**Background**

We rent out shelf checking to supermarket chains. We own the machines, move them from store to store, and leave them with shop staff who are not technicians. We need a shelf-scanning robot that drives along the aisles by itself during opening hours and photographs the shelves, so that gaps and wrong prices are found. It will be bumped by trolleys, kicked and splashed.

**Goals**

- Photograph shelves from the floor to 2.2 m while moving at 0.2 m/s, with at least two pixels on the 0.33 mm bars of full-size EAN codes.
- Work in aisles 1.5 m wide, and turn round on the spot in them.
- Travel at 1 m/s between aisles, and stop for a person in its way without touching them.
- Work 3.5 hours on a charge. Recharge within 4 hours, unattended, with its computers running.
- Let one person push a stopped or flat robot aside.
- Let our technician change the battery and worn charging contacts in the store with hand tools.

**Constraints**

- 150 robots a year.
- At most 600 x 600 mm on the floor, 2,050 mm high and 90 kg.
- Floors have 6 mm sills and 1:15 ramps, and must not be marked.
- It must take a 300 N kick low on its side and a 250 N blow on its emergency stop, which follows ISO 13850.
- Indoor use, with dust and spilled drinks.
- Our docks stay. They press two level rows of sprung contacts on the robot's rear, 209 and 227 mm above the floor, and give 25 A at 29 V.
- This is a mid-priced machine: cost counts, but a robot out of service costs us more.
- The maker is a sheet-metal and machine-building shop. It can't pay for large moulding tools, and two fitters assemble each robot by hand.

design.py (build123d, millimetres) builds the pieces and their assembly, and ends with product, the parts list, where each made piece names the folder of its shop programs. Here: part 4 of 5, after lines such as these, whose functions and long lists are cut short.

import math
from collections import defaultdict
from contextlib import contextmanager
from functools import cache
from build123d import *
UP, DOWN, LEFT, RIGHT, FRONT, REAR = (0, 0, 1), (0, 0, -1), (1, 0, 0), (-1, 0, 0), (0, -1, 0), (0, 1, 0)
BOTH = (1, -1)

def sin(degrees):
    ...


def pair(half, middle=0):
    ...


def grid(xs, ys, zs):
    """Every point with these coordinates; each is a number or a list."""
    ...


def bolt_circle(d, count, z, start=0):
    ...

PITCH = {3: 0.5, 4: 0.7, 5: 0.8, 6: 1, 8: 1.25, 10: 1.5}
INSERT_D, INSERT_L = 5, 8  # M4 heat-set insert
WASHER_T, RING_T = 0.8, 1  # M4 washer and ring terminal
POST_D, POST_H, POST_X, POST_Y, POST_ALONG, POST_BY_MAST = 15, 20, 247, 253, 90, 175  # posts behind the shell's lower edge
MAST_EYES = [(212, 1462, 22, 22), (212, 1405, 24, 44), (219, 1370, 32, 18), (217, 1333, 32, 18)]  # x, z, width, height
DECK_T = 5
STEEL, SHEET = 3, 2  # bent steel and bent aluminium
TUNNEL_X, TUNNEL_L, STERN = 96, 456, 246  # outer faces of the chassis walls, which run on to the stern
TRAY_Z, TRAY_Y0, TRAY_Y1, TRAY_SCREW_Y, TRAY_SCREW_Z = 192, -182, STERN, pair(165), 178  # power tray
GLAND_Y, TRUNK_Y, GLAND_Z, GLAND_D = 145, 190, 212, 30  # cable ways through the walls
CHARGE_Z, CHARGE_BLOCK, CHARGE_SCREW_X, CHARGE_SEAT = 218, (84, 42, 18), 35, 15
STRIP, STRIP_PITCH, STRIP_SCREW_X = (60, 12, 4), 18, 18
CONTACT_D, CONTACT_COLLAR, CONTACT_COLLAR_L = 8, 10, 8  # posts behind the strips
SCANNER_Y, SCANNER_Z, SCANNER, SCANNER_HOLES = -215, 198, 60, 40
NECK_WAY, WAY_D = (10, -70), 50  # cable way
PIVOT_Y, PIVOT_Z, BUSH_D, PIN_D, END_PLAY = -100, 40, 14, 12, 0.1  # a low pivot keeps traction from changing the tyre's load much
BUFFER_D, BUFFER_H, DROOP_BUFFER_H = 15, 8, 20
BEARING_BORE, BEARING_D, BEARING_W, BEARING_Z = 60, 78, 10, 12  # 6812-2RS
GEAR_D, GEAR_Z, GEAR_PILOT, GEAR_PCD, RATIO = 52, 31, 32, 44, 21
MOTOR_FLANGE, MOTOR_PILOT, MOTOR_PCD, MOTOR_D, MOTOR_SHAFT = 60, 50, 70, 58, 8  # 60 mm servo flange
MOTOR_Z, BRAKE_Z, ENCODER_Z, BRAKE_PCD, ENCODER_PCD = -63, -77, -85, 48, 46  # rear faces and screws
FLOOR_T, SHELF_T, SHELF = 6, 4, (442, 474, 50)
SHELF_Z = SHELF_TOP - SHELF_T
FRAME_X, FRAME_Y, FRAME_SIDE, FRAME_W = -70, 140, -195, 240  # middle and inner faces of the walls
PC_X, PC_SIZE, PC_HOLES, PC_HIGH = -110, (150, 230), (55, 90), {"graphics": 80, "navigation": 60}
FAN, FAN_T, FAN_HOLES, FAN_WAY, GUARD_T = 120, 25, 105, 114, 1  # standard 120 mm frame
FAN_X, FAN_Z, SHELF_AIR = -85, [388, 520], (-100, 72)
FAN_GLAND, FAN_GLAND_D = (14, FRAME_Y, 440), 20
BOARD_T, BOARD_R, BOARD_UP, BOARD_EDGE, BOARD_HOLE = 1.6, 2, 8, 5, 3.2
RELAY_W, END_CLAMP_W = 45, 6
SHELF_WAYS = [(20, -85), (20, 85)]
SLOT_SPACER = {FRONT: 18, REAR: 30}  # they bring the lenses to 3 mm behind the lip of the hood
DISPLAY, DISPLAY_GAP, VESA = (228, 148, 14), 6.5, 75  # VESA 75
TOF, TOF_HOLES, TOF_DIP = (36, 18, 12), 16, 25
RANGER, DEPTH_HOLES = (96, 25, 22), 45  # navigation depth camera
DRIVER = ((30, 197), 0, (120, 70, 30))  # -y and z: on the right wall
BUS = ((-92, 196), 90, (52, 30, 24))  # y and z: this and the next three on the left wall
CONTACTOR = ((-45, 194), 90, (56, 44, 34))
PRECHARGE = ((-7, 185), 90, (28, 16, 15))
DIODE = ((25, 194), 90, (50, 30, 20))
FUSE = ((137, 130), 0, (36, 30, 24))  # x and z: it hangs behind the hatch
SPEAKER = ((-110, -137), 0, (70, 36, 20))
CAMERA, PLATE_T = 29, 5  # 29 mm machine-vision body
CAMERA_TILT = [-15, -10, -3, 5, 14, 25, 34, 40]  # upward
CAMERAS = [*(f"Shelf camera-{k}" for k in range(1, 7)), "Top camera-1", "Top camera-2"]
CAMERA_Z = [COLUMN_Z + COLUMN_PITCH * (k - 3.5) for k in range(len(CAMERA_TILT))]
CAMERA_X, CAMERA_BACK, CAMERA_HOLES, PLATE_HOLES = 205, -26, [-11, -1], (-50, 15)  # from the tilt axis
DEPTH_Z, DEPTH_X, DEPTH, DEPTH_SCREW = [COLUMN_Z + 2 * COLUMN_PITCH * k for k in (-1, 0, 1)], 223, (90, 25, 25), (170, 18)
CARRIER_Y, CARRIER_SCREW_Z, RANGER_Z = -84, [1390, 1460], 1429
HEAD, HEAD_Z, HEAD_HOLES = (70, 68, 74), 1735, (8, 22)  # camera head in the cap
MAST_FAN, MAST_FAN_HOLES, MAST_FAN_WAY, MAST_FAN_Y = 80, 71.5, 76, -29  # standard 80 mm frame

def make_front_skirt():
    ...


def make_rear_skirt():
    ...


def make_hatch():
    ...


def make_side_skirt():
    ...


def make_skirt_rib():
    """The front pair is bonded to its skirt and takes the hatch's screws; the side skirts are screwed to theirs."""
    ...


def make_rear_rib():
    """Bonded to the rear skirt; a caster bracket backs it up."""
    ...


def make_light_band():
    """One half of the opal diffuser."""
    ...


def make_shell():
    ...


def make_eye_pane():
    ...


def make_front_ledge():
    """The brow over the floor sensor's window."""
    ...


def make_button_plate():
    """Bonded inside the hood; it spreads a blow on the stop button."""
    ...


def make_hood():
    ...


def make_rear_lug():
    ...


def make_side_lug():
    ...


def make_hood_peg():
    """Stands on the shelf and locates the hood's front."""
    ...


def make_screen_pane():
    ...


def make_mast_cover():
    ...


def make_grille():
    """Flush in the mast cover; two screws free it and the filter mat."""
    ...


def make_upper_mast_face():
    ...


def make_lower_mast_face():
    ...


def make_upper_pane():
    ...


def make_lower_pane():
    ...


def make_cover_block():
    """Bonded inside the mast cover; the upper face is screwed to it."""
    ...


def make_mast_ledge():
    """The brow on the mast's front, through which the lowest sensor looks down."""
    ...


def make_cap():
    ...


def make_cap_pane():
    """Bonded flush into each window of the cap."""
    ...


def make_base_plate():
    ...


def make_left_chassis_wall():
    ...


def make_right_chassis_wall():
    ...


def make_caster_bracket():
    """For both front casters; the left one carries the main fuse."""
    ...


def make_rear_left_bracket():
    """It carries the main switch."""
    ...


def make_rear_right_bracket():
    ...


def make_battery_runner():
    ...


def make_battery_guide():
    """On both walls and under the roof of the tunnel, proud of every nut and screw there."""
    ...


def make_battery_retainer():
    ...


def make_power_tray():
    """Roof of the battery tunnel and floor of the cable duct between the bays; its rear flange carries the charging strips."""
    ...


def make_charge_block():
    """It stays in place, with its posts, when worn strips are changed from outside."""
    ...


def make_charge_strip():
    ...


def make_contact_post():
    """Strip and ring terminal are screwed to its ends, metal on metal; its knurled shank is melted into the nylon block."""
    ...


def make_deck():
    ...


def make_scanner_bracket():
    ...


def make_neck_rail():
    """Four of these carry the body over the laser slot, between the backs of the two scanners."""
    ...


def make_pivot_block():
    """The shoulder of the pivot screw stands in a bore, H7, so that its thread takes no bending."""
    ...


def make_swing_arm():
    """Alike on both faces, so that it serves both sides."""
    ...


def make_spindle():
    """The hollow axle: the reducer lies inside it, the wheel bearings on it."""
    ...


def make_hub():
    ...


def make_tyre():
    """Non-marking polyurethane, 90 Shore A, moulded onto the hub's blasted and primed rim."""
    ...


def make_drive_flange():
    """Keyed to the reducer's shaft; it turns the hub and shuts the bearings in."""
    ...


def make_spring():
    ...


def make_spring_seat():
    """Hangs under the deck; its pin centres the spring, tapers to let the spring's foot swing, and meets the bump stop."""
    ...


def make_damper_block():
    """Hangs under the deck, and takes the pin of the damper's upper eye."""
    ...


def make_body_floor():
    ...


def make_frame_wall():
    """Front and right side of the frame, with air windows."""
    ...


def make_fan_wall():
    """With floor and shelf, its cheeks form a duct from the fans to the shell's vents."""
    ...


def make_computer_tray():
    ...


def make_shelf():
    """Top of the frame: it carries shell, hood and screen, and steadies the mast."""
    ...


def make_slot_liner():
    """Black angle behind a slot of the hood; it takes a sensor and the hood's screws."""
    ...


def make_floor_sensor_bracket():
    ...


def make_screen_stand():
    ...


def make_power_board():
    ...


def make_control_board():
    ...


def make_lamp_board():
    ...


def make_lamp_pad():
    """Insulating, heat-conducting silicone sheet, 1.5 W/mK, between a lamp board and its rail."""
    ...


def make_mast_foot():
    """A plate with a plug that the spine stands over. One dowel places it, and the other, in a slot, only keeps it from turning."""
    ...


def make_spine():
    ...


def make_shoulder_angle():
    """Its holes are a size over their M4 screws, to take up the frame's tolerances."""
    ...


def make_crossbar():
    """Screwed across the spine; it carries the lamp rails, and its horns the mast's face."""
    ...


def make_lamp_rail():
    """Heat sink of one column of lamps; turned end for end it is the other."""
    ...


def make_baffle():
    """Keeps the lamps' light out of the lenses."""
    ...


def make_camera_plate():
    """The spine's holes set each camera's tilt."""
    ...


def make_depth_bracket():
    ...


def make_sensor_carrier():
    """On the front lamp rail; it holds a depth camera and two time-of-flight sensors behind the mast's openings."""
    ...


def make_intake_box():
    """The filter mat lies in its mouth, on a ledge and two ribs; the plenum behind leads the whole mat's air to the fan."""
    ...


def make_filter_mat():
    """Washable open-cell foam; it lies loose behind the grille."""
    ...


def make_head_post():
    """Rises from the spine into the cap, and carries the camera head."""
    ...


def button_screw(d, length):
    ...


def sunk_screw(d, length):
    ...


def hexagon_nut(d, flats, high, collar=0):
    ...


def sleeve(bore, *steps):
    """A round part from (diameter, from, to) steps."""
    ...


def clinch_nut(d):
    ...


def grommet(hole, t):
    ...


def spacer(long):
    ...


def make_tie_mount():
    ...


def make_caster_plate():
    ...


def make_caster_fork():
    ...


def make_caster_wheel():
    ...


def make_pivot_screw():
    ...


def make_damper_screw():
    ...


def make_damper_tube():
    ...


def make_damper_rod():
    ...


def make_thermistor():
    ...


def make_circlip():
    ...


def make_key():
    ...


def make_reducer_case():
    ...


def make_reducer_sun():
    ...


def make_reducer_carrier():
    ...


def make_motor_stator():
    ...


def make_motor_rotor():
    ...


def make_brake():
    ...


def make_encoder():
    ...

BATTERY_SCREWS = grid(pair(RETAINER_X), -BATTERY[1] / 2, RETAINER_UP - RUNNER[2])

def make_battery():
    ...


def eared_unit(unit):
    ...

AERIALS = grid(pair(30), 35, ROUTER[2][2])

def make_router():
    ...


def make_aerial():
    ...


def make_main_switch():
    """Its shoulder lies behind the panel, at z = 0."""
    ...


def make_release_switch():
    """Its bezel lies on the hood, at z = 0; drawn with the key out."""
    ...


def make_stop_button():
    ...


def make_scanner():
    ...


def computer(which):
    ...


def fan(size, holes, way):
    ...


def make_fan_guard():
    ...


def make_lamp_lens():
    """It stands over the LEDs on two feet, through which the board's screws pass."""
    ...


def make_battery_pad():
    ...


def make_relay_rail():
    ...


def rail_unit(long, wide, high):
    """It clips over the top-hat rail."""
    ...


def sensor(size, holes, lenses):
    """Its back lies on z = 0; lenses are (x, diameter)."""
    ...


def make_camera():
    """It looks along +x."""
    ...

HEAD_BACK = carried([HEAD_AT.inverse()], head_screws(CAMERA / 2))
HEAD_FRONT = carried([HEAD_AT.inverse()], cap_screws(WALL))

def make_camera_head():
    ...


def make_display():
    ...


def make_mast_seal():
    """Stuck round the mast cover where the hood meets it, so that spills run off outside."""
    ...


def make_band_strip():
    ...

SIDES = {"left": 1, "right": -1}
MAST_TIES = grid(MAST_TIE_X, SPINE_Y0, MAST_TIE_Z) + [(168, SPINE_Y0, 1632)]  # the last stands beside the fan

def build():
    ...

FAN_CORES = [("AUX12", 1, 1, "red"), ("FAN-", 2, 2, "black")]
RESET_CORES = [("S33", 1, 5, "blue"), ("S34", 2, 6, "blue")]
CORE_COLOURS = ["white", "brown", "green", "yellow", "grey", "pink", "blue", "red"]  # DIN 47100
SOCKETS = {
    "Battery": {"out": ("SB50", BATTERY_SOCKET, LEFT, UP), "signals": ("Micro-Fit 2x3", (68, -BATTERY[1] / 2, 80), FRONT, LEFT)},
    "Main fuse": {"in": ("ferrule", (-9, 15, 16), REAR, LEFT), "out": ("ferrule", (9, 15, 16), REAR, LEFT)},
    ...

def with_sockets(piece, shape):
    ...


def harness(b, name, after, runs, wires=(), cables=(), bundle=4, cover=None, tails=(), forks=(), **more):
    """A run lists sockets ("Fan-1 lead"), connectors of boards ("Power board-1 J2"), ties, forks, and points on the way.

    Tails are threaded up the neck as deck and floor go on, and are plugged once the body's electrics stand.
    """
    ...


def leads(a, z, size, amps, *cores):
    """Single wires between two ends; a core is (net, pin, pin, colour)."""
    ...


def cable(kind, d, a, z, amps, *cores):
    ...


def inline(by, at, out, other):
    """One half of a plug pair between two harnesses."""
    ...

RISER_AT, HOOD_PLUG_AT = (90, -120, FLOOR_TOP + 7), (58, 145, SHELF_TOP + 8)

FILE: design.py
def power_looms(b):
    trunk, dock, heavy, (x, y) = "AWG8 silicone", "AWG10 silicone", "AWG12 silicone", NECK_WAY  # good for 68, 51 and 38 A
    battery, switch, contactor, driver = "Battery-1 out", "Main switch-1 poles", "Contactor-1 out", "Motor driver-1 power"
    wall, z = TUNNEL_X, GLAND_Z
    plus, minus = ({"on": f"Contact post-{k}", "by": "ring M4", "at": (-s * STRIP_SCREW_X, TRAY_Y1 - END_PLAY - CONTACT_COLLAR_L, CHARGE_Z + s * STRIP_PITCH / 2), "out": LEFT, "row": FRONT}
                   for k, s in zip((1, 4), BOTH))
    runs = [[battery, (40, -242, 150), (85, -252, 170), (118, -247, 180), "Main fuse-1 in"],
            [battery, (28, -228, 168), (62, -238, 192), (96, -235, 190), "battery_minus", (140, -140, 178), (147, -110, 176), "Bus block-1 minus"]]
    yield harness(b, "Battery lead", "Battery-1", runs, leads(battery, "Main fuse-1 in", trunk, 29, ("CELLS+", 1, 1, "red")) + leads(battery, "Bus block-1 minus", trunk, 29, ("GND", 2, 1, "black")), bundle=7)
    runs = [["Main fuse-1 out", (146, -232, 190), (125, -200, z), (wall, -TRUNK_Y - 5, z), (58, -165, 204), "tray_front", "tray_middle", "tray_rear", (62, 165, 203), (wall, TRUNK_Y, z), (128, 182, 192), switch],
            ["Bus block-1 plus", (160, -120, 188), (140, -178, 200), (wall, -TRUNK_Y + 3, z - 4), (66, -160, 198), "tray_front"],
            ["Bus block-1 dock", (160, -120, 198), (140, -178, 210), (wall, -TRUNK_Y + 3, z + 4), (76, -165, 198), (72, -135, 196), "tray_front"], ["tray_rear", (56, 185, 200), (62, 222, 206), "minus"]]
    yield harness(b, "Switch loop", "Battery-1", runs, leads("Main fuse-1 out", switch, trunk, 29, ("FUSED", 1, 1, "red")) + leads(switch, "Bus block-1 plus", trunk, 29, ("BAT", 2, 1, "red"))
                  + leads("minus", "Bus block-1 dock", dock, 25, ("GND", 1, 1, "black")), bundle=13, minus=minus)
    yield harness(b, "Dock lead", "Battery-1", [["plus", (22, 218, 226), (38, 180, 224), (65, 155, 224), (wall, GLAND_Y, z + 8), (114, 125, z + 6), "dock_plus", "Charge diode-1 in"]],
                  leads("plus", "Charge diode-1 in", dock, 25, ("DOCK+", 1, 1, "red")), bundle=6, plus=plus)
    yield harness(b, "Charging lead", "Battery-1", [["Charge diode-1 out", "charging", (108, 148, 181), (128, 172, 150), "Main switch-1 charge"]],
                  leads("Charge diode-1 out", "Main switch-1 charge", dock, 25, ("FUSED", 1, 1, "red")), bundle=6)
    runs = [["Bus block-1 drives", (150, -72, 218), "Contactor-1 in"], ["Bus block-1 drives", (142, -120, 218), (wall, -GLAND_Y - 7, z + 3), (55, -158, 216), "cross_front"],
            [contactor, (165, -80, 208), (152, -130, 224), (wall, -GLAND_Y - 3, z + 7), (55, -155, 221), "cross_front", (-60, -160, 204), (-wall, -GLAND_Y - 5, z - 3), (-160, -115, 182), driver]]
    yield harness(b, "Drive supply", "Battery-1", runs, leads("Bus block-1 drives", "Contactor-1 in", heavy, 16, ("BAT", 1, 1, "red")) + leads(contactor, driver, heavy, 16, ("DRIVE+", 1, 2, "red"))
                  + leads("Bus block-1 drives", driver, heavy, 16, ("GND", 2, 1, "black")), bundle=8)
    yield harness(b, "Precharge link", "Battery-1", [["Precharge resistor-1 out", (150, -18, 197), "Contactor-1 link"]], leads("Precharge resistor-1 out", "Contactor-1 link", heavy, 0.55, ("DRIVE+", 1, 1, "red")))
    yield harness(b, "Body supply", "Battery-1", [["Bus block-1 body", (144, -116, 207), (wall, -GLAND_Y + 2, z - 4), (55, -132, 216), (x - 4, y - 28, 218), (x - 8, y - 8, 250), (x - 8, y - 8, 285), (-35, -100, 345), "Power board-1 J1"]],
                  leads("Bus block-1 body", "Power board-1 J1", heavy, 13, ("BAT", 1, 2, "red"), ("GND", 2, 1, "black")), tails=["Power board-1 J1"])


def drive_looms(b):
    (x, y), wall, z = NECK_WAY, TUNNEL_X, GLAND_Z
    pack, gauge = "Battery-1 signals", "Motor driver-1 battery"
    runs = [[pack, (68, -234, 155), (60, -215, 196), (45, -158, 198), "signal_front", (-wall, -GLAND_Y + 3, z - 7), (-145, -112, 198), gauge],
            ["signal_front", (-26, -140, 208), (x - 8, y - 24, 232), (x - 1, y - 16, 255), (x - 1, y - 17, 285), (20, -115, 296), "riser", "socket"]]
    yield harness(b, "Battery signals", "Battery-1", runs,
                  leads(pack, gauge, "AWG26", 0.05, ("CAN_H", 1, 1, "yellow"), ("CAN_L", 2, 2, "green"), ("GND", 3, 3, "black")) + leads(pack, gauge, "AWG24", 0.5, ("GND", 5, 5, "black"))
                  + leads(pack, "socket", "AWG24", 0.5, ("STANDBY", 4, 1, "red")) + leads("socket", gauge, "AWG24", 0.5, ("RELEASE", 2, 4, "orange")),
                  cover="twisted", tails=["riser", "socket"], socket=inline("Micro-Fit 2x1", RISER_AT, RIGHT, "Stop circuit.release"))
    for k, (side, s) in enumerate(SIDES.items(), 1):
        phases, hall, brake, encoder = f"Motor stator-{k} phases", f"Motor stator-{k} Hall", f"Brake-{k} lead", f"Encoder-{k} lead"
        motor, signals, tie = f"Motor driver-1 {side} motor", f"Motor driver-1 {side} signals", f"{side}_wall"
        runs = [[end, (s * out, -36, 124), (s * (out - 4), -2, 150), tie] for end, out in ((phases, 134), (hall, 124), (brake, 116), (encoder, 110))]
        if side == "left":  # it crosses to the driver through two glands that stand in line
            runs += [[tie, (118, 118, 148), (130, 140, 188), (wall, GLAND_Y, z - 2), (55, GLAND_Y - 2, 215), "cross_rear", (-wall, GLAND_Y, z), (-128, 130, 203), "fork", motor], ["fork", signals]]
        else:
            runs += [[tie, (-out, 104, 180), end] for end, out in ((motor, 104), (signals, 113))]
        yield harness(b, f"{side.capitalize()} drive", "Battery-1", runs,
                      leads(phases, motor, "AWG16 silicone", 8, ("U", 1, 1, "yellow"), ("V", 2, 2, "green"), ("W", 3, 3, "blue"))
                      + leads(brake, signals, "AWG24 silicone", 0.25, ("BRAKE+", 1, 6, "red"), ("BRAKE-", 2, 12, "black")),
                      [cable("5x0.14 screened robot cable", 4, hall, signals, 0.03, ("HALL+", 1, 1, "red"), ("H1", 2, 2, "yellow"), ("H2", 3, 3, "green"), ("H3", 4, 4, "blue"), ("GND", 5, 5, "black")),
                       cable("4x0.14 screened robot cable", 3.6, encoder, signals, 0.05, ("ENC+", 1, 7, "red"), ("A", 2, 8, "white"), ("B", 3, 9, "green"), ("GND", 4, 10, "black"))],
                      bundle=10, cover="ties", forks=[("fork", (-132, 100, 188), FRONT)] * (side == "left"))


def safety_looms(b):
    (x, y), wall, z = NECK_WAY, TUNNEL_X, GLAND_Z
    contactor, outputs, supply, front, speed, rear, stop, reset = (f"Safety relay-1 {name}" for name in SOCKETS["Safety relay"])
    enable, tracks, bus, logic = (f"Motor driver-1 {name}" for name in ("enable", "speed", "CAN", "logic"))
    coil, resistor, feed, board = "Contactor-1 coil", "Precharge resistor-1 in", "Power board-1 J7", "Control board-1 J5"
    runs = [["bay", (-140, -138, 215), (-wall, -GLAND_Y + 3, z + 4), "signal_right", (-14, -105, 203), (x - 10, y + 2, 218), (x - 2, y + 10, 255), "neck"],
            *[[end, "bay"] for end in (enable, tracks, bus, logic)], ["neck", (30, y + 8, 308), outputs], ["neck", speed], ["neck", (-35, -58, 325), feed], ["neck", (-5, -25, 335), (-35, 70, 345), board]]
    pulses = [(net, k, k, colour) for k, (net, colour) in enumerate(zip(("LEFT_A", "LEFT_B", "LEFT_H", "RIGHT_A", "RIGHT_B", "RIGHT_H", "GND"), CORE_COLOURS), 1)]
    yield harness(b, "Drive signals", "Battery-1", runs,
                  leads(outputs, enable, "AWG24", 0.02, ("TORQUE1", 1, 1, "violet"), ("TORQUE2", 2, 2, "grey"), ("QUICK_STOP", 3, 3, "white"), ("GND", 4, 4, "black"))
                  + leads(feed, logic, "AWG24", 0.25, ("SAFE+", 1, 1, "red"), ("GND", 3, 2, "black")),
                  [cable("3x0.14 screened twisted cable", 3.4, bus, board, 0.05, ("CAN_H", 1, 1, "yellow"), ("CAN_L", 2, 2, "green"), ("GND", 3, 3, "black")),
                   cable("7x0.14 screened cable", 4.6, tracks, speed, 0.01, *pulses)],
                  bundle=8, cover="ties", tails=[outputs, speed, feed, board], forks=[("bay", (-162, -95, 212), FRONT), ("neck", (x - 2, y + 10, 288), UP)])
    yield harness(b, "Contactor lead", "Battery-1", [[contactor, (x + 22, y - 4, 296), (x + 15, y, 280), (x + 15, y, 240), (55, -118, 225), (wall, -GLAND_Y + 6, z + 5), (150, -126, 214), (174, -90, 196), "bay", coil], ["bay", resistor]],
                  leads(contactor, coil, "AWG24", 0.15, ("COIL", 1, 1, "orange"), ("GND", 2, 2, "black")) + leads(contactor, coil, "AWG24", 0.01, ("MIRROR1", 3, 3, "grey"), ("MIRROR2", 4, 4, "grey"))
                  + leads(contactor, resistor, "AWG24", 0.55, ("PRECHARGE", 5, 1, "brown")), cover="ties", tails=[contactor], forks=[("bay", (160, -60, 178), REAR)])
    # Each scanner has its supply from the relay's terminals, and its field set by two pairs of opposite signals
    cores = [(net, k, k, colour) for k, (net, colour) in enumerate(zip(("FIELD1", "SAFE+", "FIELD2", "SET_A1", "SET_A2", "SET_B1", "GND", "SET_B2"), CORE_COLOURS), 1)]
    for name, after, tails, *run in (("Front field", "@deck", [front], "Laser scanner-1 field", (22, -115, 228), (x + 13, y - 10, 250), (x + 14, y - 9, 290), front),
                                     ("Rear field", "Shoulder angle-1", [], "Laser scanner-2 field", (10, FRAME_Y, 302), "rear_field", (16, 20, 315), (22, -55, 362), rear)):
        yield harness(b, name, after, [run], cables=[cable("8x0.14 cable", 4.8, run[0], run[-1], 0.16, *cores)], bundle=5, tails=tails)
    yield harness(b, "Relay supply", "Safety relay-1", [[supply, (35, -48, 325), (-20, -60, 360), "Power board-1 J4"], [supply, (40, -25, 335), (-35, 50, 330), "Control board-1 J7"]],
                  leads(supply, "Power board-1 J4", "AWG24", 0.7, ("SAFE+", 1, 1, "red"), ("GND", 2, 2, "black")) + leads(supply, "Control board-1 J7", "AWG24", 0.01, ("RUN", 3, 1, "white"), ("GND", 4, 2, "black")))
    runs = [[stop, (50, -68, 410), "fork", (86, -90, 600), (80, -70, 650), "stop_front", "stop_rear", "socket"], [reset, (54, -86, 410), "fork"], ["release", (122, -120, 315), (72, -112, 410), "fork"]]
    yield harness(b, "Stop circuit", "Shoulder angle-1", runs,
                  leads(stop, "socket", "AWG22", 0.05, *[(net, k, k, "yellow") for k, net in enumerate(("S11", "S12", "S21", "S22"), 1)]) + leads(reset, "socket", "AWG22", 0.05, *RESET_CORES)
                  + leads("release", "socket", "AWG22", 0.5, ("STANDBY", 1, 7, "red"), ("RELEASE", 2, 8, "orange")), bundle=6, cover="braid", forks=[("fork", (58, -85, 460), UP)],
                  socket=inline("Micro-Fit 2x4", HOOD_PLUG_AT, FRONT, "Hood lead.plug"), release=inline("Micro-Fit 2x1", RISER_AT, LEFT, "Battery signals.socket"))
    # Both stop channels and the brake release pass the stop button and then the key. They are wired on the bench; the loop lets the hood rise 250 mm before its plug is pulled
    button, key, restart = "Stop button-1 lead", "Release switch-1 lead", "Reset button-1 contacts"
    runs = [[button, (-18, 168, 778), (-55, 208, 760), "hood"], [key, (-62, 172, 770), (-68, 208, 758), "hood"], [restart, (55, 175, 775), (10, 212, 760), "hood"],
            ["hood", (-135, 195, 750), (-125, 90, 715), (-50, 70, 690), (10, 160, 680), (45, 178, 655), "plug"]]
    yield harness(b, "Hood lead", "Release switch-1", runs,
                  leads(button, "plug", "AWG22", 0.05, ("S11", 1, 1, "yellow"), ("S21", 2, 3, "yellow")) + leads(button, "plug", "AWG22", 0.5, ("STANDBY", 3, 7, "red"))
                  + leads(key, "plug", "AWG22", 0.05, ("S12", 1, 2, "yellow"), ("S22", 2, 4, "yellow")) + leads(key, "plug", "AWG22", 0.5, ("RELEASE", 3, 8, "orange"))
                  + leads(restart, "plug", "AWG22", 0.05, *RESET_CORES), bundle=6, cover="braid", plug=inline("Micro-Fit 2x4", HOOD_PLUG_AT, REAR, "Stop circuit.socket") | {"after": "@hood"})
    button, key = "Stop button-1 link", "Release switch-1 link"
    yield harness(b, "Key link", "Release switch-1", [[button, (-35, 160, 793), key]],
                  leads(button, key, "AWG22", 0.05, ("S11_KEY", 1, 1, "yellow"), ("S21_KEY", 2, 2, "yellow")) + leads(button, key, "AWG22", 0.5, ("STANDBY_KEY", 3, 3, "red")))


def body_looms(b):
    (x, y), (wx, wy), last = NECK_WAY, SHELF_WAYS[0], "Shoulder angle-1"
    gpu, nav, hood = "Graphics computer-1 ", "Navigation computer-1 ", "Power board-1 J8"
    runs = [["Power board-1 J2", (-20, -118, 335), "front_0", "front_1", "front_2"], ["Power board-1 J3", (-10, -108, 325), "front_0"], [hood, (-20, -30, 345), (25, -110, 335), "front_0"],
            ["Laser scanner-1 data", (12, -115, 224), (x + 7, y - 11, 250), (x + 7, y - 12, 285), "front_0"],
            ["front_0", gpu + "power"], ["front_1", nav + "power"], ["front_1", (22, -105, 535), nav + "scanner"],
            ["front_2", (wx - 6, wy - 14, SHELF_Z), "Router-1 power"], ["front_2", (wx + 10, wy - 14, SHELF_Z), "Display-1 power"]]
    loom = harness(b, "Power loom", last, runs,
                   leads("Power board-1 J2", gpu + "power", "AWG18", 4.7, ("GPU+", 1, 1, "red"), ("GND", 2, 2, "black"))
                   + leads("Power board-1 J3", nav + "power", "AWG20", 2, ("NAV+", 1, 1, "orange"), ("GND", 2, 2, "black"))
                   + leads(hood, "Router-1 power", "AWG22", 0.42, ("+12V", 1, 1, "yellow"), ("GND", 2, 2, "black"))
                   + leads(hood, "Display-1 power", "AWG22", 0.42, ("+12V", 3, 1, "yellow"), ("GND", 4, 2, "black")),
                   [cable("Cat6 slim patch cable", 3.8, "Laser scanner-1 data", nav + "scanner", 0.05)], bundle=7, cover="ties")
    loom["ends"]["Laser scanner-1 data"]["after"] = "@deck"  # threaded up the neck with the scanner's other tails
    yield loom
    lower, upper, bus = "Control board-1 J3", "Control board-1 J9", "Control board-1 J6"
    gx, gy, gz = FAN_GLAND
    runs = [[lower, (-60, 128, 335), "rear_0", "rear_1"], [bus, (-40, 116, 330), "rear_0"],
            ["rear_0", (gx + 6, gy - 18, gz - 15), (gx, gy, gz - 2), (gx, gy + 20, gz - 15), (5, gy + 18, FAN_Z[0] - 10), "Fan-1 lead"],
            ["rear_0", gpu + "trigger"], ["rear_1", nav + "CAN"]]
    yield harness(b, "Upper fan lead", last, [[upper, (-105, 126, 340), (-20, 124, 335), "upper_fan", (gx - 4, gy - 20, gz - 10), (gx, gy, gz + 3), (gx, gy + 20, gz + 15), (5, gy + 18, FAN_Z[1] - 30), "Fan-2 lead"]],
                  leads(upper, "Fan-2 lead", "AWG24", 0.2, *FAN_CORES), bundle=3)
    yield harness(b, "Control loom", last, runs,
                  leads(lower, "Fan-1 lead", "AWG24", 0.2, *FAN_CORES)
                  + leads(bus, gpu + "trigger", "AWG26", 0.01, ("TRIGGER", 4, 1, "white"), ("GND", 5, 2, "black")),
                  [cable("3x0.14 screened twisted cable", 3.4, bus, nav + "CAN", 0.05, ("CAN_H", 1, 1, "yellow"), ("CAN_L", 2, 2, "green"), ("GND", 3, 3, "black"))], bundle=6)
    yield harness(b, "Board link", "Safety relay-1", [["Power board-1 J5", (-85, -15, 335), (-85, 20, 335), "Control board-1 J1"]],
                  leads("Power board-1 J5", "Control board-1 J1", "AWG20", 4, ("LAMP+", 1, 1, "red"), ("GND", 2, 2, "black"))
                  + leads("Power board-1 J5", "Control board-1 J1", "AWG20", 1.3, ("AUX12", 3, 3, "yellow"), ("GND", 4, 4, "black")))
    yield harness(b, "Band lead", "Band strip-1", [["Band strip-1 lead", "band", (45, 110, 300), (-35, 92, 322), "Control board-1 J4"]],
                  leads("Band strip-1 lead", "Control board-1 J4", "AWG22", 0.7, ("AUX12", 1, 1, "red"), ("DATA", 2, 2, "green"), ("GND", 3, 3, "black")))
    for name, kind, d, *run in (("Graphics LAN", "Cat6 slim patch cable", 3.8, gpu + "LAN", (wx + 14, wy + 8, 530), (wx + 2, wy + 3, SHELF_Z), "Router-1 LAN1"),
                                ("Navigation LAN", "Cat6 slim patch cable", 3.8, nav + "LAN", (wx - 2, wy + 16, SHELF_Z - 10), "Router-1 LAN2"),
                                ("Rear scanner LAN", "Cat6 slim patch cable", 3.8, "Laser scanner-2 data", (-1, FRAME_Y, 305), (18, 112, 312), (42, 122, 330), "lan_low", "lan_high", (30, 114, 565), nav + "rear scanner"),
                                ("Screen cable", "HDMI cable", 4.2, nav + "HDMI", (wx + 10, wy - 4, SHELF_Z), (55, -115, 705), "Display-1 HDMI"),
                                ("Sound cable", "USB cable", 3, nav + "sound", (wx, wy - 8, SHELF_Z), (-20, -125, 648), "Loudspeaker-1 lead"),
                                ("Front camera cable", "USB cable", 3.5, nav + "USB5", (wx + 12, wy + 12, SHELF_Z), (75, -130, 665), (65, -195, 690), "Navigation camera-1 USB"),
                                ("Front floor cable", "USB cable", 3.5, nav + "USB4", (55, -60, 555), (78, -180, 585), "Flight sensor-1 USB"),
                                ("Rear floor cable", "USB cable", 3.5, nav + "USB6", (70, 75, 560), (150, 130, 580), (168, 195, 595), "Flight sensor-2 USB"),
                                ("Rear slot cable", "USB cable", 3.5, nav + "USB7", (wx, -wy - 4, SHELF_Z), (0, 140, 675), (-60, 185, 678), "Flight sensor-3 USB")):
        yield harness(b, name, last, [run], cables=[cable(kind, d, run[0], run[-1], 0.4 if "USB" in kind else 0.1)])


def mast_looms(b):
    last, lamps, count = "Shoulder angle-1", "Control board-1 J2", len(CAMERA_Z)
    shelf = [f"{camera} USB" for camera in CAMERAS] + [f"Depth camera-{k} USB" for k in range(1, len(DEPTH_Z) + 1)] + ["Camera head-1 USB"]
    ahead = ["Flight sensor-5 USB", "Flight sensor-4 USB", "Navigation camera-2 USB"]
    height = dict(zip(shelf + ahead, [*(z - 60 * sin(tilt) for z, tilt in zip(CAMERA_Z, CAMERA_TILT)), *(z - 37 for z in DEPTH_Z), HEAD_Z, MAST_EYES[3][1], MAST_EYES[2][1], RANGER_Z]))
    ports = {end: f"{pc} computer-1 USB{k}" for pc, group in (("Graphics", shelf), ("Navigation", ahead)) for k, end in enumerate(sorted(group, key=height.get), 1)}
    ties, levels = [f"mast_{k}" for k in range(len(MAST_TIES))], [z for _, _, z in MAST_TIES]
    runs, cables = [ties], []
    across = {tie: 4 * math.sqrt(sum(z < high - 50 for high in height.values())) for tie, z in zip(ties, levels)} | {"fan_high": 3, "fan_low": 3}
    for end, socket in ports.items():
        below, usb = [k for k, z in enumerate(levels) if z < height[end] - 50], cable("USB cable", 3.5, end, socket, 0.6)
        if below:
            runs += [[end, f"mast_{below[-1]}"], ["mast_0", socket]]
            cables.append(usb)
        else:
            yield harness(b, f"{end} cable", last, [[end, socket]], cables=[usb])
    runs += [["Mast fan-1 lead", ties[-2]], ["mast_0", "fan_high", "fan_low", (60, 30, 335), (-20, 75, 345), "Control board-1 J8"]]
    yield harness(b, "Camera loom", last, runs, leads("Control board-1 J8", "Mast fan-1 lead", "AWG24", 0.2, *FAN_CORES), cables, bundle=across)
    rear, front, sense, probe = "Lamp board-1 J1", f"Lamp board-{count + 1} J1", "Control board-1 J10", "Thermistor-1 lead"
    yield harness(b, "Lamp feed", last, [[lamps, (-35, 52, 312), "lamp_root"], ["lamp_root", (65, 85, 288), "lamp_rear", (215, 95, 292), rear], ["lamp_root", (62, -5, 288), "lamp_front", (210, -45, 292), front],
                                         [sense, (-40, 72, 318), "lamp_root"], ["lamp_rear", (168, 98, 310), (178, 85, 400), probe]],
                  leads(lamps, rear, "AWG24", 2, ("LAMP1+>LAMP+", 2, 1, "red"), ("LAMP1->LAMP-", 1, 2, "black")) + leads(lamps, front, "AWG24", 2, ("LAMP2+>LAMP+", 3, 1, "red"), ("LAMP2->LAMP-", 4, 2, "black"))
                  + leads(sense, probe, "AWG26", 0.001, ("RAIL_HEAT", 1, 1, "white"), ("GND", 2, 2, "black")))
    for k in range(1, 2 * count):
        if k % count:
            low, high = f"Lamp board-{k} J2", f"Lamp board-{k + 1} J1"
            yield harness(b, f"Lamp link {k}", last, [[low, high]], leads(low, high, "AWG24", 0.25 * (count - k % count), ("LAMP+", 2, 1, "red"), ("LAMP-", 1, 2, "black")))


# ================================================================ Product
WHITE, GREY, BLACK, RUBBER = "#dcddd8 plastic", "#6c7075 plastic", "black plastic", "black rubber"
POWDER, ANODISED = "black paint", "black anodised aluminium"
ALLOY, SOFT_ALLOY, MILD_STEEL = "aluminium 6061-T6", "aluminium 5052-H32", "mild steel S235"
CASTER_UNIT = "swivel castor 75 x 25, ball-bearing, non-marking, 60 kg"
REDUCER_UNIT = "planetary gearbox 52 mm, 21:1, 15 Nm, 22.5 Nm peak"
MOTOR_UNIT = "flat brushless motor 24 V 150 W 3000 rpm 0.48 Nm with Hall sensors"
BRAKE_UNIT = "spring-applied brake 24 V 6 W 0.25 Nm"
ENCODER_UNIT = "incremental encoder 1000 lines, 5 V"
BEARING_UNIT = "sealed ball bearing 6812-2RS 60 x 78 x 10"
DAMPER_UNIT = "hydraulic damper 15 x 40 stroke with bushed 6 mm eyes, 1 N s/mm in, 0.15 N s/mm out, 800 N"

CAMERA_UNIT = "global-shutter colour camera 29 x 29, 2/3 inch sensor, 2840 x 2840 pixels of 2.74 um, USB 3, 5 V 3 W"


def threads(points, way, d, deep, pitch=None, male=False):
    return [{"male": male, "d": d, "pitch": pitch or PITCH[d], "from": p, "to": tuple(Vector(p) - Vector(way) * deep)} for p in points]


def spacer_threads(long):
    return threads([(0, 0, 0)], UP, 3, 5, male=True) + threads([(0, 0, long)], UP, 3, 6)


def made(folder, material, finish):
    return {"folder": folder, "material": material, "finish": finish}


def bought(name, grams, finish, **more):
    return {"bought": name, "grams": grams, "finish": finish, **more}


PC_THREADS = threads(grid(pair(PC_HOLES[0]), pair(PC_HOLES[1]), 0), DOWN, 4, 8)
DEPTH_THREADS = threads(grid(pair(DEPTH_HOLES / 2), 0, 0), DOWN, 3, 6)
CAMERA_THREADS = threads(grid(CAMERA_HOLES, CAMERA / 2, 0), REAR, 3, 6)
BUTTON_THREAD = threads([(0, 0, 0)], UP, 22, 14, 1, male=True)

PIECES = {
    "Front skirt": made("front_skirt", "ABS V0", GREY),
    "Rear skirt": made("rear_skirt", "ABS V0", GREY),
    "Side skirt": made("side_skirt", "ABS V0", GREY),
    "Hatch": made("hatch", "ABS V0", GREY),
    "Skirt rib": made("skirt_rib", SOFT_ALLOY, ANODISED),
    "Rear rib": made("rear_rib", SOFT_ALLOY, ANODISED),
    "Light band": made("light_band", "acrylic", "#f4f6ff plastic"),
    "Shell": made("shell", "ABS", WHITE),
    "Front ledge": made("front_ledge", "PA12", WHITE),
    "Hood": made("hood", "ABS", WHITE),
    "Eye pane": made("eye_pane", "acrylic", "clear"),
    "Button plate": made("button_plate", SOFT_ALLOY, "aluminium"),
    "Rear lug": made("rear_lug", "PA12", BLACK),
    "Side lug": made("side_lug", "PA12", BLACK),
    "Hood peg": made("hood_peg", "PA12", BLACK),
    "Screen pane": made("screen_pane", "acrylic", "clear"),
    "Mast cover": made("mast_cover", "ABS", WHITE),
    "Grille": made("grille", SOFT_ALLOY, "#c4c5c2 paint"),
    "Upper mast face": made("upper_mast_face", "ABS", WHITE),
    "Lower mast face": made("lower_mast_face", "ABS", WHITE),
    "Upper pane": made("upper_pane", "acrylic", "clear"),
    "Lower pane": made("lower_pane", "acrylic", "clear"),
    "Cover block": made("cover_block", "PA12", WHITE),
    "Mast ledge": made("mast_ledge", "PA12", WHITE),
    "Cap": made("cap", "PC", "#303236 plastic"),
    "Cap pane": made("cap_pane", "acrylic", "clear"),
    "Base plate": made("base_plate", MILD_STEEL, POWDER),
    "Left chassis wall": made("left_chassis_wall", MILD_STEEL, POWDER),
    "Right chassis wall": made("right_chassis_wall", MILD_STEEL, POWDER),
    "Caster bracket": made("caster_bracket", MILD_STEEL, POWDER),
    "Rear left bracket": made("rear_left_bracket", MILD_STEEL, POWDER),
    "Rear right bracket": made("rear_right_bracket", MILD_STEEL, POWDER),
    "Battery runner": made("battery_runner", "acetal (POM)", BLACK),
    "Battery guide": made("battery_guide", "acetal (POM)", BLACK),
    "Battery retainer": made("battery_retainer", MILD_STEEL, POWDER),
    "Power tray": made("power_tray", SOFT_ALLOY, "aluminium"),
    "Charge block": made("charge_block", "PA12", BLACK),
    "Charge strip": made("charge_strip", "copper", "nickel"),
    "Contact post": made("contact_post", "brass C360", "nickel"),
    "Deck": made("deck", ALLOY, POWDER),
    "Scanner bracket": made("scanner_bracket", SOFT_ALLOY, ANODISED),
    "Neck rail": made("neck_rail", ALLOY, POWDER),
    "Pivot block": made("pivot_block", ALLOY, ANODISED),
    "Swing arm": made("swing_arm", ALLOY, ANODISED),
    "Spindle": made("spindle", "steel C45", "blackened steel"),
    "Hub": made("hub", ALLOY, ANODISED),
    "Tyre": made("tyre", "TPU", "#2a2b2e plastic"),
    "Drive flange": made("drive_flange", "steel C45", "blackened steel"),
    "Spring": made("spring", "spring steel", "steel"),
    "Spring seat": made("spring_seat", ALLOY, "aluminium"),
    "Damper block": made("damper_block", ALLOY, "aluminium"),
    "Body floor": made("body_floor", ALLOY, POWDER),
    "Frame wall": made("frame_wall", SOFT_ALLOY, "aluminium"),
    "Fan wall": made("fan_wall", SOFT_ALLOY, "aluminium"),
    "Computer tray": made("computer_tray", SOFT_ALLOY, "aluminium"),
    "Shelf": made("shelf", ALLOY, POWDER),
    "Slot liner": made("slot_liner", SOFT_ALLOY, POWDER),
    "Floor sensor bracket": made("floor_sensor_bracket", SOFT_ALLOY, POWDER),
    "Screen stand": made("screen_stand", SOFT_ALLOY, "aluminium"),
    "Power board": made("power_board", "FR4", "green plastic"),
    "Control board": made("control_board", "FR4", "green plastic"),
    "Lamp board": made("lamp_board", "FR4", "white plastic"),
    "Lamp pad": made("lamp_pad", "silicone", "grey rubber"),
    "Mast foot": made("mast_foot", ALLOY, ANODISED),
    "Spine": made("spine", "aluminium 6063-T6", POWDER),
    "Shoulder angle": made("shoulder_angle", ALLOY, ANODISED),
    "Crossbar": made("crossbar", ALLOY, POWDER),
    "Lamp rail": made("lamp_rail", "aluminium 6063-T6", ANODISED),
    "Baffle": made("baffle", "foam", "black rubber"),
    "Camera plate": made("camera_plate", ALLOY, ANODISED),
    "Depth bracket": made("depth_bracket", SOFT_ALLOY, POWDER),
    "Sensor carrier": made("sensor_carrier", "PA12", BLACK),
    "Head post": made("head_post", ALLOY, ANODISED),
    "Intake box": made("intake_box", "PA12", BLACK),
    "Filter mat": made("filter_mat", "foam", "grey rubber"),
    "Caster plate": bought(CASTER_UNIT, 130, "zinc steel"),
    "Caster fork": bought(CASTER_UNIT, 150, "blackened steel"),
    "Caster wheel": bought(CASTER_UNIT, 100, BLACK),
    "Pivot screw": bought("shoulder screw ISO 7379 12 x 40, M10", 60, "blackened steel", threads=threads([(0, 0, 0)], UP, 10, 16, male=True)),
    "Pivot bush": bought("flanged polymer plain bush 12 x 14 x 10", 1, BLACK, material="acetal (POM)"),
    "Buffer": bought("rubber stop 15 x 8 with M4 x 6 stud", 4, RUBBER, material="rubber", threads=threads([(0, 0, 0)], UP, 4, 6, male=True)),
    "Droop buffer": bought("rubber stop 15 x 20 with M4 x 6 stud", 7, RUBBER, material="rubber", threads=threads([(0, 0, 0)], UP, 4, 6, male=True)),
    "Damper tube": bought(DAMPER_UNIT, 60, POWDER),
    "Damper rod": bought(DAMPER_UNIT, 28, "steel"),
    "Damper screw": bought("shoulder screw ISO 7379 6 x 10, M5", 6, "blackened steel", threads=threads([(0, 0, 0)], UP, 5, 9.5, male=True)),
    "Reducer case": bought(REDUCER_UNIT, 480, "steel", threads=threads(bolt_circle(GEAR_PCD, 4, GEAR_Z), UP, 4, 8) + threads(bolt_circle(MOTOR_PCD, 4, -GEAR_Z, 45), DOWN, 4, 6)),
    "Reducer sun": bought(REDUCER_UNIT, 30, "steel"),
    "Reducer carrier": bought(REDUCER_UNIT, 290, "steel"),
    "Motor stator": bought(MOTOR_UNIT, 380, POWDER, threads=threads(bolt_circle(BRAKE_PCD, 3, MOTOR_Z, 30), DOWN, 3, 8)),
    "Motor rotor": bought(MOTOR_UNIT, 180, "steel"),
    "Brake": bought(BRAKE_UNIT, 190, "zinc steel", threads=threads(bolt_circle(ENCODER_PCD, 2, BRAKE_Z, 60), DOWN, 3, 6)),
    "Brake disc": bought(BRAKE_UNIT, 20, "steel"),
    "Encoder": bought(ENCODER_UNIT, 15, BLACK),
    "Encoder disc": bought(ENCODER_UNIT, 4, "aluminium"),
    "Bearing inner": bought(BEARING_UNIT, 48, "steel"),
    "Bearing outer": bought(BEARING_UNIT, 56, "steel"),
    "Circlip": bought("circlip DIN 471 60 x 2", 13, "blackened steel", material="spring steel", flexible=True),
    "Key": bought("parallel key DIN 6885 B 4 x 4 x 12", 1.5, "steel"),
    "Battery": bought("LiFePO4 battery pack 25.6 V 60 Ah with BMS protection, thermistor, CAN gauge, 1 A standby output and SB50 socket", 15000, "#27456e paint", threads=threads(BATTERY_SCREWS, FRONT, 6, 11)),
    "Main fuse": bought("covered MAXI blade fuse holder with 35 A 58 V fuse", 45, BLACK),
    "Charge diode": bought("two-terminal ideal-diode module 60 V 50 A", 60, "aluminium"),
    "Release switch": bought("spring-return key switch 22 mm, 2 NC + 1 NO, positive opening, 24 V 3 A", 60, "nickel", threads=BUTTON_THREAD),
    "Main switch": bought("rotary battery switch 48 V 50 A, M22", 70, "red plastic", threads=threads([(0, 0, 12)], UP, 22, 12, 1, male=True)),
    "Bus block": bought("two-pole distribution block 60 A", 80, "grey plastic"),
    "Contactor": bought("DC contactor 50 A, coil 24 V 3 W with suppressor and mirror contact", 160, BLACK),
    "Precharge resistor": bought("aluminium-housed precharge resistor 47 ohm 25 W with blocking diode", 20, "aluminium"),
    "Motor driver": bought("dual brushless servo controller 24 V 2 x 20 A with CAN, separate logic supply, brake outputs, encoder feed-through, and quick-stop, two-channel torque-off and brake-release inputs", 380, "aluminium"),
    "Laser scanner": bought("safety laser scanner 270 degrees with two field outputs, four field sets chosen by two input pairs, Ethernet, 24 V 4 W", 250, BLACK, threads=threads(grid(pair(SCANNER_HOLES / 2), pair(SCANNER_HOLES / 2), 0), DOWN, 3, 7)),
    "Relay rail": bought("top-hat rail EN 60715 35 x 7.5 x 70", 24, "zinc steel"),
    "Safety relay": bought("configurable safety relay 19-30 V 4 W, two-channel inputs, speed and direction monitor for two axes, instant and delayed PNP outputs, with rail clip", 320, "yellow plastic", material="PA6"),
    "End clamp": bought("snap-on end clamp for 35 mm rail", 7, "grey plastic", material="PA6"),
    "Shell post": bought("nylon spacer 15 x 4.3 x 20", 4, "white plastic", material="PA6"),
    "Battery pad": bought("self-adhesive EPDM sponge pad 20 x 5", 0.3, RUBBER, material="foam"),
    "Mast seal": bought("self-adhesive EPDM sponge strip 8 x 4, light grey", 3, "#c4c5c2 plastic", material="foam"),
    "Fan guard": bought("stamped steel finger guard 120 mm", 28, "zinc steel"),
    "Lamp lens": bought("linear lens 16 x 104, 20 degree beam", 22, "clear", material="PC"),
    "Graphics computer": bought("embedded GPU computer 9-36 V 120 W, 12 USB 3 ports", 3800, "dark grey paint", threads=PC_THREADS),
    "Navigation computer": bought("embedded computer 9-36 V 50 W with SSD and CAN", 2400, "dark grey paint", threads=PC_THREADS),
    "Fan": bought("fan 120 x 25, 12 V 2.4 W", 150, BLACK),
    "Mast fan": bought("fan 80 x 25, 12 V 2.4 W", 80, BLACK),
    "Thermistor": bought("NTC thermistor 10k in an M4 ring lug, with leads", 2, "nickel"),
    "Router": bought("Wi-Fi router with Ethernet switch, 12 V 5 W", 280, "dark grey paint", threads=threads(AERIALS, DOWN, 6.35, 6, 0.706, male=True)),
    "Aerial": bought("SMA rod aerial 110 mm", 12, BLACK, threads=threads([(0, 0, 0)], DOWN, 6.35, 7, 0.706)),
    "Loudspeaker": bought("boxed USB loudspeaker with built-in class-D amplifier, 5 V 2 W", 55, BLACK),
    "Display": bought("10 inch HDMI display 12 V 5 W, VESA 75", 520, "#ffffff plastic", threads=threads(grid(pair(VESA / 2), pair(VESA / 2), 0), DOWN, 4, 7)),
    "Band strip": bought("addressable LED strip 12 V 8 W, 8 mm, self-adhesive", 40, "white plastic", material="silicone"),
    "Stop button": bought("latching emergency stop switch 22 mm, 3 NC, 40 mm head", 50, "red plastic", threads=BUTTON_THREAD),
    "Reset button": bought("push button switch 22 mm, 1 NO", 25, "blue plastic", threads=BUTTON_THREAD),
    "Panel nut": bought("panel nut M22 x 1", 6, "nickel", threads=threads([(0, 0, 0)], DOWN, 22, 4, 1)),
    "Flight sensor": bought("time-of-flight sensor, USB, 5 V 1 W", 15, BLACK, threads=threads(grid(pair(TOF_HOLES / 2), 0, 0), DOWN, 3, 6)),
    "Navigation camera": bought("structured-light depth camera, USB, 5 V 2 W", 80, BLACK, threads=DEPTH_THREADS),
    "Depth camera": bought("stereo depth camera, USB 3, 5 V 2 W", 75, BLACK, threads=DEPTH_THREADS),
    "Shelf camera": bought(f"{CAMERA_UNIT}, with compact 16 mm C-mount lens", 130, BLACK, threads=CAMERA_THREADS),
    "Top camera": bought(f"{CAMERA_UNIT}, with compact 25 mm C-mount lens", 130, BLACK, threads=CAMERA_THREADS),
    "Camera head": bought("three-way camera module, USB 3, 5 V 4 W", 260, BLACK, threads=threads(HEAD_BACK, REAR, 4, 8) + threads(HEAD_FRONT, FRONT, 3, 8)),
    "Wall grommet": bought("rubber grommet 30 x 3", 2, RUBBER, material="rubber"),
    "Frame grommet": bought("rubber grommet 20 x 2", 1, RUBBER, material="rubber"),
    "Duct grommet": bought("rubber grommet 30 x 2", 2, RUBBER, material="rubber"),
    "Deck grommet": bought("rubber grommet 50 x 5", 5, RUBBER, material="rubber"),
    "Floor grommet": bought("rubber grommet 50 x 6", 5, RUBBER, material="rubber"),
    "Shelf grommet": bought("rubber grommet 50 x 4", 4, RUBBER, material="rubber"),
    "Tie mount": bought("self-adhesive cable tie mount 19 x 19", 1, "white plastic", material="PA6"),
    "Spacer": bought("hexagon spacer M3 x 8, male-female", 1.6, "brass", threads=spacer_threads(BOARD_UP)),
    "Spacer M3x18": bought("hexagon spacer M3 x 18, male-female", 4, "brass", threads=spacer_threads(SLOT_SPACER[FRONT])),
    "Spacer M3x30": bought("hexagon spacer M3 x 30, male-female", 6.5, "brass", threads=spacer_threads(SLOT_SPACER[REAR])),
    "Dowel": {"bought": "ISO2338 6x16"},
    "Insert M4": {"bought": "INSERT M4x8"},
    "Clinch nut M4": {"bought": "CLINCH M4"},
    "Clinch nut M6": {"bought": "CLINCH M6"},
    "Washer M4": {"bought": "ISO7089 M4"},
    "Lock nut M6": {"bought": "ISO7040 M6"},
    "Button screw M3x6": {"bought": "ISO7380 M3x6"},
    "Button screw M3x8": {"bought": "ISO7380 M3x8"},
    "Button screw M3x10": {"bought": "ISO7380 M3x10"},
    "Button screw M3x12": {"bought": "ISO7380 M3x12"},
    "Button screw M3x20": {"bought": "ISO7380 M3x20"},
    "Button screw M4x6": {"bought": "ISO7380 M4x6"},
    "Button screw M4x8": {"bought": "ISO7380 M4x8"},
    "Button screw M4x10": {"bought": "ISO7380 M4x10"},
    "Button screw M4x12": {"bought": "ISO7380 M4x12"},
    "Button screw M4x16": {"bought": "ISO7380 M4x16"},
    "Button screw M4x20": {"bought": "ISO7380 M4x20"},
    "Button screw M4x25": {"bought": "ISO7380 M4x25"},
    "Button screw M4x30": {"bought": "ISO7380 M4x30"},
    "Button screw M5x8": {"bought": "ISO7380 M5x8"},
    "Button screw M5x16": {"bought": "ISO7380 M5x16"},
    "Button screw M6x10": {"bought": "ISO7380 M6x10"},
    "Button screw M6x12": {"bought": "ISO7380 M6x12"},
    "Button screw M6x16": {"bought": "ISO7380 M6x16"},
    "Button screw M8x25": {"bought": "ISO7380 M8x25"},
    "Sunk screw M4x10": {"bought": "ISO10642 M4x10"},
    "Sunk screw M4x12": {"bought": "ISO10642 M4x12"},
    "Sunk screw M4x25": {"bought": "ISO10642 M4x25"},
    "Sunk screw M5x16": {"bought": "ISO10642 M5x16"},
    "Sunk screw M6x16": {"bought": "ISO10642 M6x16"},
    "Sunk screw M6x45": {"bought": "ISO10642 M6x45"},
}

if __name__ == "__main__":
    robot = build()
    assembly = Compound(children=[
        *robot.copies("Front skirt", make_front_skirt()),  # Front skirt
        *robot.copies("Rear skirt", make_rear_skirt()),  # Rear skirt
        *robot.copies("Side skirt", make_side_skirt()),  # Side skirt
        *robot.copies("Hatch", make_hatch()),  # Hatch
        *robot.copies("Skirt rib", make_skirt_rib()),  # Skirt rib
        *robot.copies("Rear rib", make_rear_rib()),  # Rear rib
        *robot.copies("Light band", make_light_band()),  # Light band
        *robot.copies("Shell", make_shell()),  # Shell
        *robot.copies("Front ledge", make_front_ledge()),  # Front ledge
        *robot.copies("Hood", make_hood()),  # Hood
        *robot.copies("Eye pane", make_eye_pane()),  # Eye pane
        *robot.copies("Button plate", make_button_plate()),  # Button plate
        *robot.copies("Rear lug", make_rear_lug()),  # Rear lug
        *robot.copies("Side lug", make_side_lug()),  # Side lug
        *robot.copies("Hood peg", make_hood_peg()),  # Hood peg
        *robot.copies("Screen pane", make_screen_pane()),  # Screen pane
        *robot.copies("Mast cover", make_mast_cover()),  # Mast cover
        *robot.copies("Grille", make_grille()),  # Grille
        *robot.copies("Upper mast face", make_upper_mast_face()),  # Upper mast face
        *robot.copies("Lower mast face", make_lower_mast_face()),  # Lower mast face
        *robot.copies("Upper pane", make_upper_pane()),  # Upper pane
        *robot.copies("Lower pane", make_lower_pane()),  # Lower pane
        *robot.copies("Cover block", make_cover_block()),  # Cover block
        *robot.copies("Mast ledge", make_mast_ledge()),  # Mast ledge
        *robot.copies("Cap", make_cap()),  # Cap
        *robot.copies("Cap pane", make_cap_pane()),  # Cap pane
        *robot.copies("Base plate", make_base_plate()),  # Base plate
        *robot.copies("Left chassis wall", make_left_chassis_wall()),  # Left chassis wall
        *robot.copies("Right chassis wall", make_right_chassis_wall()),  # Right chassis wall
        *robot.copies("Caster bracket", make_caster_bracket()),  # Caster bracket
        *robot.copies("Rear left bracket", make_rear_left_bracket()),  # Rear left bracket
        *robot.copies("Rear right bracket", make_rear_right_bracket()),  # Rear right bracket
        *robot.copies("Battery runner", make_battery_runner()),  # Battery runner
        *robot.copies("Battery guide", make_battery_guide()),  # Battery guide
        *robot.copies("Battery retainer", make_battery_retainer()),  # Battery retainer
        *robot.copies("Power tray", make_power_tray()),  # Power tray
        *robot.copies("Charge block", make_charge_block()),  # Charge block
        *robot.copies("Charge strip", make_charge_strip()),  # Charge strip
        *robot.copies("Contact post", make_contact_post()),  # Contact post
        *robot.copies("Deck", make_deck()),  # Deck
        *robot.copies("Scanner bracket", make_scanner_bracket()),  # Scanner bracket
        *robot.copies("Neck rail", make_neck_rail()),  # Neck rail
        *robot.copies("Pivot block", make_pivot_block()),  # Pivot block
        *robot.copies("Swing arm", make_swing_arm()),  # Swing arm
        *robot.copies("Spindle", make_spindle()),  # Spindle
        *robot.copies("Hub", make_hub()),  # Hub
        *robot.copies("Tyre", make_tyre()),  # Tyre
        *robot.copies("Drive flange", make_drive_flange()),  # Drive flange
        *robot.copies("Spring", make_spring()),  # Spring
        *robot.copies("Spring seat", make_spring_seat()),  # Spring seat
        *robot.copies("Damper block", make_damper_block()),  # Damper block
        *robot.copies("Body floor", make_body_floor()),  # Body floor
        *robot.copies("Frame wall", make_frame_wall()),  # Frame wall
        *robot.copies("Fan wall", make_fan_wall()),  # Fan wall
        *robot.copies("Computer tray", make_computer_tray()),  # Computer tray
        *robot.copies("Shelf", make_shelf()),  # Shelf
        *robot.copies("Slot liner", make_slot_liner()),  # Slot liner
        *robot.copies("Floor sensor bracket", make_floor_sensor_bracket()),  # Floor sensor bracket
        *robot.copies("Screen stand", make_screen_stand()),  # Screen stand
        *robot.copies("Power board", make_power_board()),  # Power board
        *robot.copies("Control board", make_control_board()),  # Control board
        *robot.copies("Lamp board", make_lamp_board()),  # Lamp board
        *robot.copies("Lamp pad", make_lamp_pad()),  # Lamp pad
        *robot.copies("Mast foot", make_mast_foot()),  # Mast foot
        *robot.copies("Spine", make_spine()),  # Spine
        *robot.copies("Shoulder angle", make_shoulder_angle()),  # Shoulder angle
        *robot.copies("Crossbar", make_crossbar()),  # Crossbar
        *robot.copies("Lamp rail", make_lamp_rail()),  # Lamp rail
        *robot.copies("Baffle", make_baffle()),  # Baffle
        *robot.copies("Camera plate", make_camera_plate()),  # Camera plate
        *robot.copies("Depth bracket", make_depth_bracket()),  # Depth bracket
        *robot.copies("Sensor carrier", make_sensor_carrier()),  # Sensor carrier
        *robot.copies("Head post", make_head_post()),  # Head post
        *robot.copies("Intake box", make_intake_box()),  # Intake box
        *robot.copies("Filter mat", make_filter_mat()),  # Filter mat
        *robot.copies("Caster plate", make_caster_plate()),  # Caster plate
        *robot.copies("Caster fork", make_caster_fork()),  # Caster fork
        *robot.copies("Caster wheel", make_caster_wheel()),  # Caster wheel
        *robot.copies("Pivot screw", make_pivot_screw()),  # Pivot screw
        *robot.copies("Pivot bush", sleeve(PIN_D, (BUSH_D, -9, 0), (20, 0, 1))),  # Pivot bush
        *robot.copies("Buffer", sleeve(0, (4, -6, 0), (BUFFER_D, 0, BUFFER_H))),  # Buffer
        *robot.copies("Droop buffer", sleeve(0, (4, -6, 0), (BUFFER_D, 0, DROOP_BUFFER_H))),  # Droop buffer
        *robot.copies("Damper tube", make_damper_tube()),  # Damper tube
        *robot.copies("Damper rod", make_damper_rod()),  # Damper rod
        *robot.copies("Damper screw", make_damper_screw()),  # Damper screw
        *robot.copies("Reducer case", make_reducer_case()),  # Reducer case
        *robot.copies("Reducer sun", make_reducer_sun()),  # Reducer sun
        *robot.copies("Reducer carrier", make_reducer_carrier()),  # Reducer carrier
        *robot.copies("Motor stator", make_motor_stator()),  # Motor stator
        *robot.copies("Motor rotor", make_motor_rotor()),  # Motor rotor
        *robot.copies("Brake", make_brake()),  # Brake
        *robot.copies("Brake disc", sleeve(MOTOR_SHAFT, (40, 0, 4))),  # Brake disc
        *robot.copies("Encoder", make_encoder()),  # Encoder
        *robot.copies("Encoder disc", sleeve(MOTOR_SHAFT, (26, 0, 4))),  # Encoder disc
        *robot.copies("Bearing inner", sleeve(BEARING_BORE, (68.9, 0, BEARING_W))),  # Bearing inner
        *robot.copies("Bearing outer", sleeve(69, (BEARING_D, 0, BEARING_W))),  # Bearing outer
        *robot.copies("Circlip", make_circlip()),  # Circlip
        *robot.copies("Key", make_key()),  # Key
        *robot.copies("Battery", with_sockets("Battery", make_battery())),  # Battery
        *robot.copies("Main fuse", with_sockets("Main fuse", eared_unit(FUSE))),  # Main fuse
        *robot.copies("Charge diode", with_sockets("Charge diode", eared_unit(DIODE))),  # Charge diode
        *robot.copies("Release switch", with_sockets("Release switch", make_release_switch())),  # Release switch
        *robot.copies("Main switch", with_sockets("Main switch", make_main_switch())),  # Main switch
        *robot.copies("Bus block", with_sockets("Bus block", eared_unit(BUS))),  # Bus block
        *robot.copies("Contactor", with_sockets("Contactor", eared_unit(CONTACTOR))),  # Contactor
        *robot.copies("Precharge resistor", with_sockets("Precharge resistor", eared_unit(PRECHARGE))),  # Precharge resistor
        *robot.copies("Motor driver", with_sockets("Motor driver", eared_unit(DRIVER))),  # Motor driver
        *robot.copies("Laser scanner", make_scanner()),  # Laser scanner
        *robot.copies("Relay rail", make_relay_rail()),  # Relay rail
        *robot.copies("Safety relay", with_sockets("Safety relay", rail_unit(99, RELAY_W, 114))),  # Safety relay
        *robot.copies("End clamp", rail_unit(48, END_CLAMP_W, 35)),  # End clamp
        *robot.copies("Shell post", sleeve(4.3, (POST_D, 0, POST_H))),  # Shell post
        *robot.copies("Battery pad", make_battery_pad()),  # Battery pad
        *robot.copies("Mast seal", make_mast_seal()),  # Mast seal
        *robot.copies("Fan guard", make_fan_guard()),  # Fan guard
        *robot.copies("Lamp lens", make_lamp_lens()),  # Lamp lens
        *robot.copies("Graphics computer", with_sockets("Graphics computer", computer("graphics"))),  # Graphics computer
        *robot.copies("Navigation computer", with_sockets("Navigation computer", computer("navigation"))),  # Navigation computer
        *robot.copies("Fan", fan(FAN, FAN_HOLES, FAN_WAY)),  # Fan
        *robot.copies("Mast fan", fan(MAST_FAN, MAST_FAN_HOLES, MAST_FAN_WAY)),  # Mast fan
        *robot.copies("Thermistor", make_thermistor()),  # Thermistor
        *robot.copies("Router", with_sockets("Router", make_router())),  # Router
        *robot.copies("Aerial", make_aerial()),  # Aerial
        *robot.copies("Loudspeaker", eared_unit(SPEAKER)),  # Loudspeaker
        *robot.copies("Display", with_sockets("Display", make_display())),  # Display
        *robot.copies("Band strip", make_band_strip()),  # Band strip
        *robot.copies("Stop button", with_sockets("Stop button", make_stop_button())),  # Stop button
        *robot.copies("Reset button", with_sockets("Reset button", sleeve(0, (22, -35, 0), (28, 0, 3), (18, 3, 5)))),  # Reset button
        *robot.copies("Panel nut", hexagon_nut(22, 26, 4)),  # Panel nut
        *robot.copies("Flight sensor", with_sockets("Flight sensor", sensor(TOF, TOF_HOLES, [(-7, 12), (8, 8)]))),  # Flight sensor
        *robot.copies("Navigation camera", with_sockets("Navigation camera", sensor(RANGER, DEPTH_HOLES, [(33, 15), (-13, 13), (-35, 13)]))),  # Navigation camera
        *robot.copies("Depth camera", with_sockets("Depth camera", sensor(DEPTH, DEPTH_HOLES, [(-30, 12), (0, 9), (30, 12)]))),  # Depth camera
        *robot.copies("Shelf camera", with_sockets("Shelf camera", make_camera())),  # Shelf camera
        *robot.copies("Top camera", with_sockets("Top camera", make_camera())),  # Top camera
        *robot.copies("Camera head", with_sockets("Camera head", make_camera_head())),  # Camera head
        *robot.copies("Wall grommet", grommet(GLAND_D, STEEL)),  # Wall grommet
        *robot.copies("Frame grommet", grommet(FAN_GLAND_D, SHEET)),  # Frame grommet
        *robot.copies("Duct grommet", grommet(GLAND_D, SHEET)),  # Duct grommet
        *robot.copies("Deck grommet", grommet(WAY_D, DECK_T)),  # Deck grommet
        *robot.copies("Floor grommet", grommet(WAY_D, FLOOR_T)),  # Floor grommet
        *robot.copies("Shelf grommet", grommet(WAY_D, SHELF_T)),  # Shelf grommet
        *robot.copies("Tie mount", make_tie_mount()),  # Tie mount
        *robot.copies("Spacer", spacer(BOARD_UP)),  # Spacer
        *robot.copies("Spacer M3x18", spacer(SLOT_SPACER[FRONT])),  # Spacer M3x18
        *robot.copies("Spacer M3x30", spacer(SLOT_SPACER[REAR])),  # Spacer M3x30
        *robot.copies("Dowel", sleeve(0, (6, 0, 16))),  # Dowel
        *robot.copies("Insert M4", sleeve(4, (INSERT_D, -INSERT_L, 0))),  # Insert M4
        *robot.copies("Clinch nut M4", clinch_nut(4)),  # Clinch nut M4
        *robot.copies("Clinch nut M6", clinch_nut(6)),  # Clinch nut M6
        *robot.copies("Washer M4", sleeve(4.3, (9, 0, WASHER_T))),  # Washer M4
        *robot.copies("Lock nut M6", hexagon_nut(6, 10, 5.2, 1.8)),  # Lock nut M6
        *robot.copies("Button screw M3x6", button_screw(3, 6)),  # Button screw M3x6
        *robot.copies("Button screw M3x8", button_screw(3, 8)),  # Button screw M3x8
        *robot.copies("Button screw M3x10", button_screw(3, 10)),  # Button screw M3x10
        *robot.copies("Button screw M3x12", button_screw(3, 12)),  # Button screw M3x12
        *robot.copies("Button screw M3x20", button_screw(3, 20)),  # Button screw M3x20
        *robot.copies("Button screw M4x6", button_screw(4, 6)),  # Button screw M4x6
        *robot.copies("Button screw M4x8", button_screw(4, 8)),  # Button screw M4x8
        *robot.copies("Button screw M4x10", button_screw(4, 10)),  # Button screw M4x10
        *robot.copies("Button screw M4x12", button_screw(4, 12)),  # Button screw M4x12
        *robot.copies("Button screw M4x16", button_screw(4, 16)),  # Button screw M4x16
        *robot.copies("Button screw M4x20", button_screw(4, 20)),  # Button screw M4x20
        *robot.copies("Button screw M4x25", button_screw(4, 25)),  # Button screw M4x25
        *robot.copies("Button screw M4x30", button_screw(4, 30)),  # Button screw M4x30
        *robot.copies("Button screw M5x8", button_screw(5, 8)),  # Button screw M5x8
        *robot.copies("Button screw M5x16", button_screw(5, 16)),  # Button screw M5x16
        *robot.copies("Button screw M6x10", button_screw(6, 10)),  # Button screw M6x10
        *robot.copies("Button screw M6x12", button_screw(6, 12)),  # Button screw M6x12
        *robot.copies("Button screw M6x16", button_screw(6, 16)),  # Button screw M6x16
        *robot.copies("Button screw M8x25", button_screw(8, 25)),  # Button screw M8x25
        *robot.copies("Sunk screw M4x10", sunk_screw(4, 10)),  # Sunk screw M4x10
        *robot.copies("Sunk screw M4x12", sunk_screw(4, 12)),  # Sunk screw M4x12
        *robot.copies("Sunk screw M4x25", sunk_screw(4, 25)),  # Sunk screw M4x25
        *robot.copies("Sunk screw M5x16", sunk_screw(5, 16)),  # Sunk screw M5x16
        *robot.copies("Sunk screw M6x16", sunk_screw(6, 16)),  # Sunk screw M6x16
        *robot.copies("Sunk screw M6x45", sunk_screw(6, 45)),  # Sunk screw M6x45
    ])

    joints, loops, stops, couples, springs, drives, wheels = [], [], [], [], [], [], []
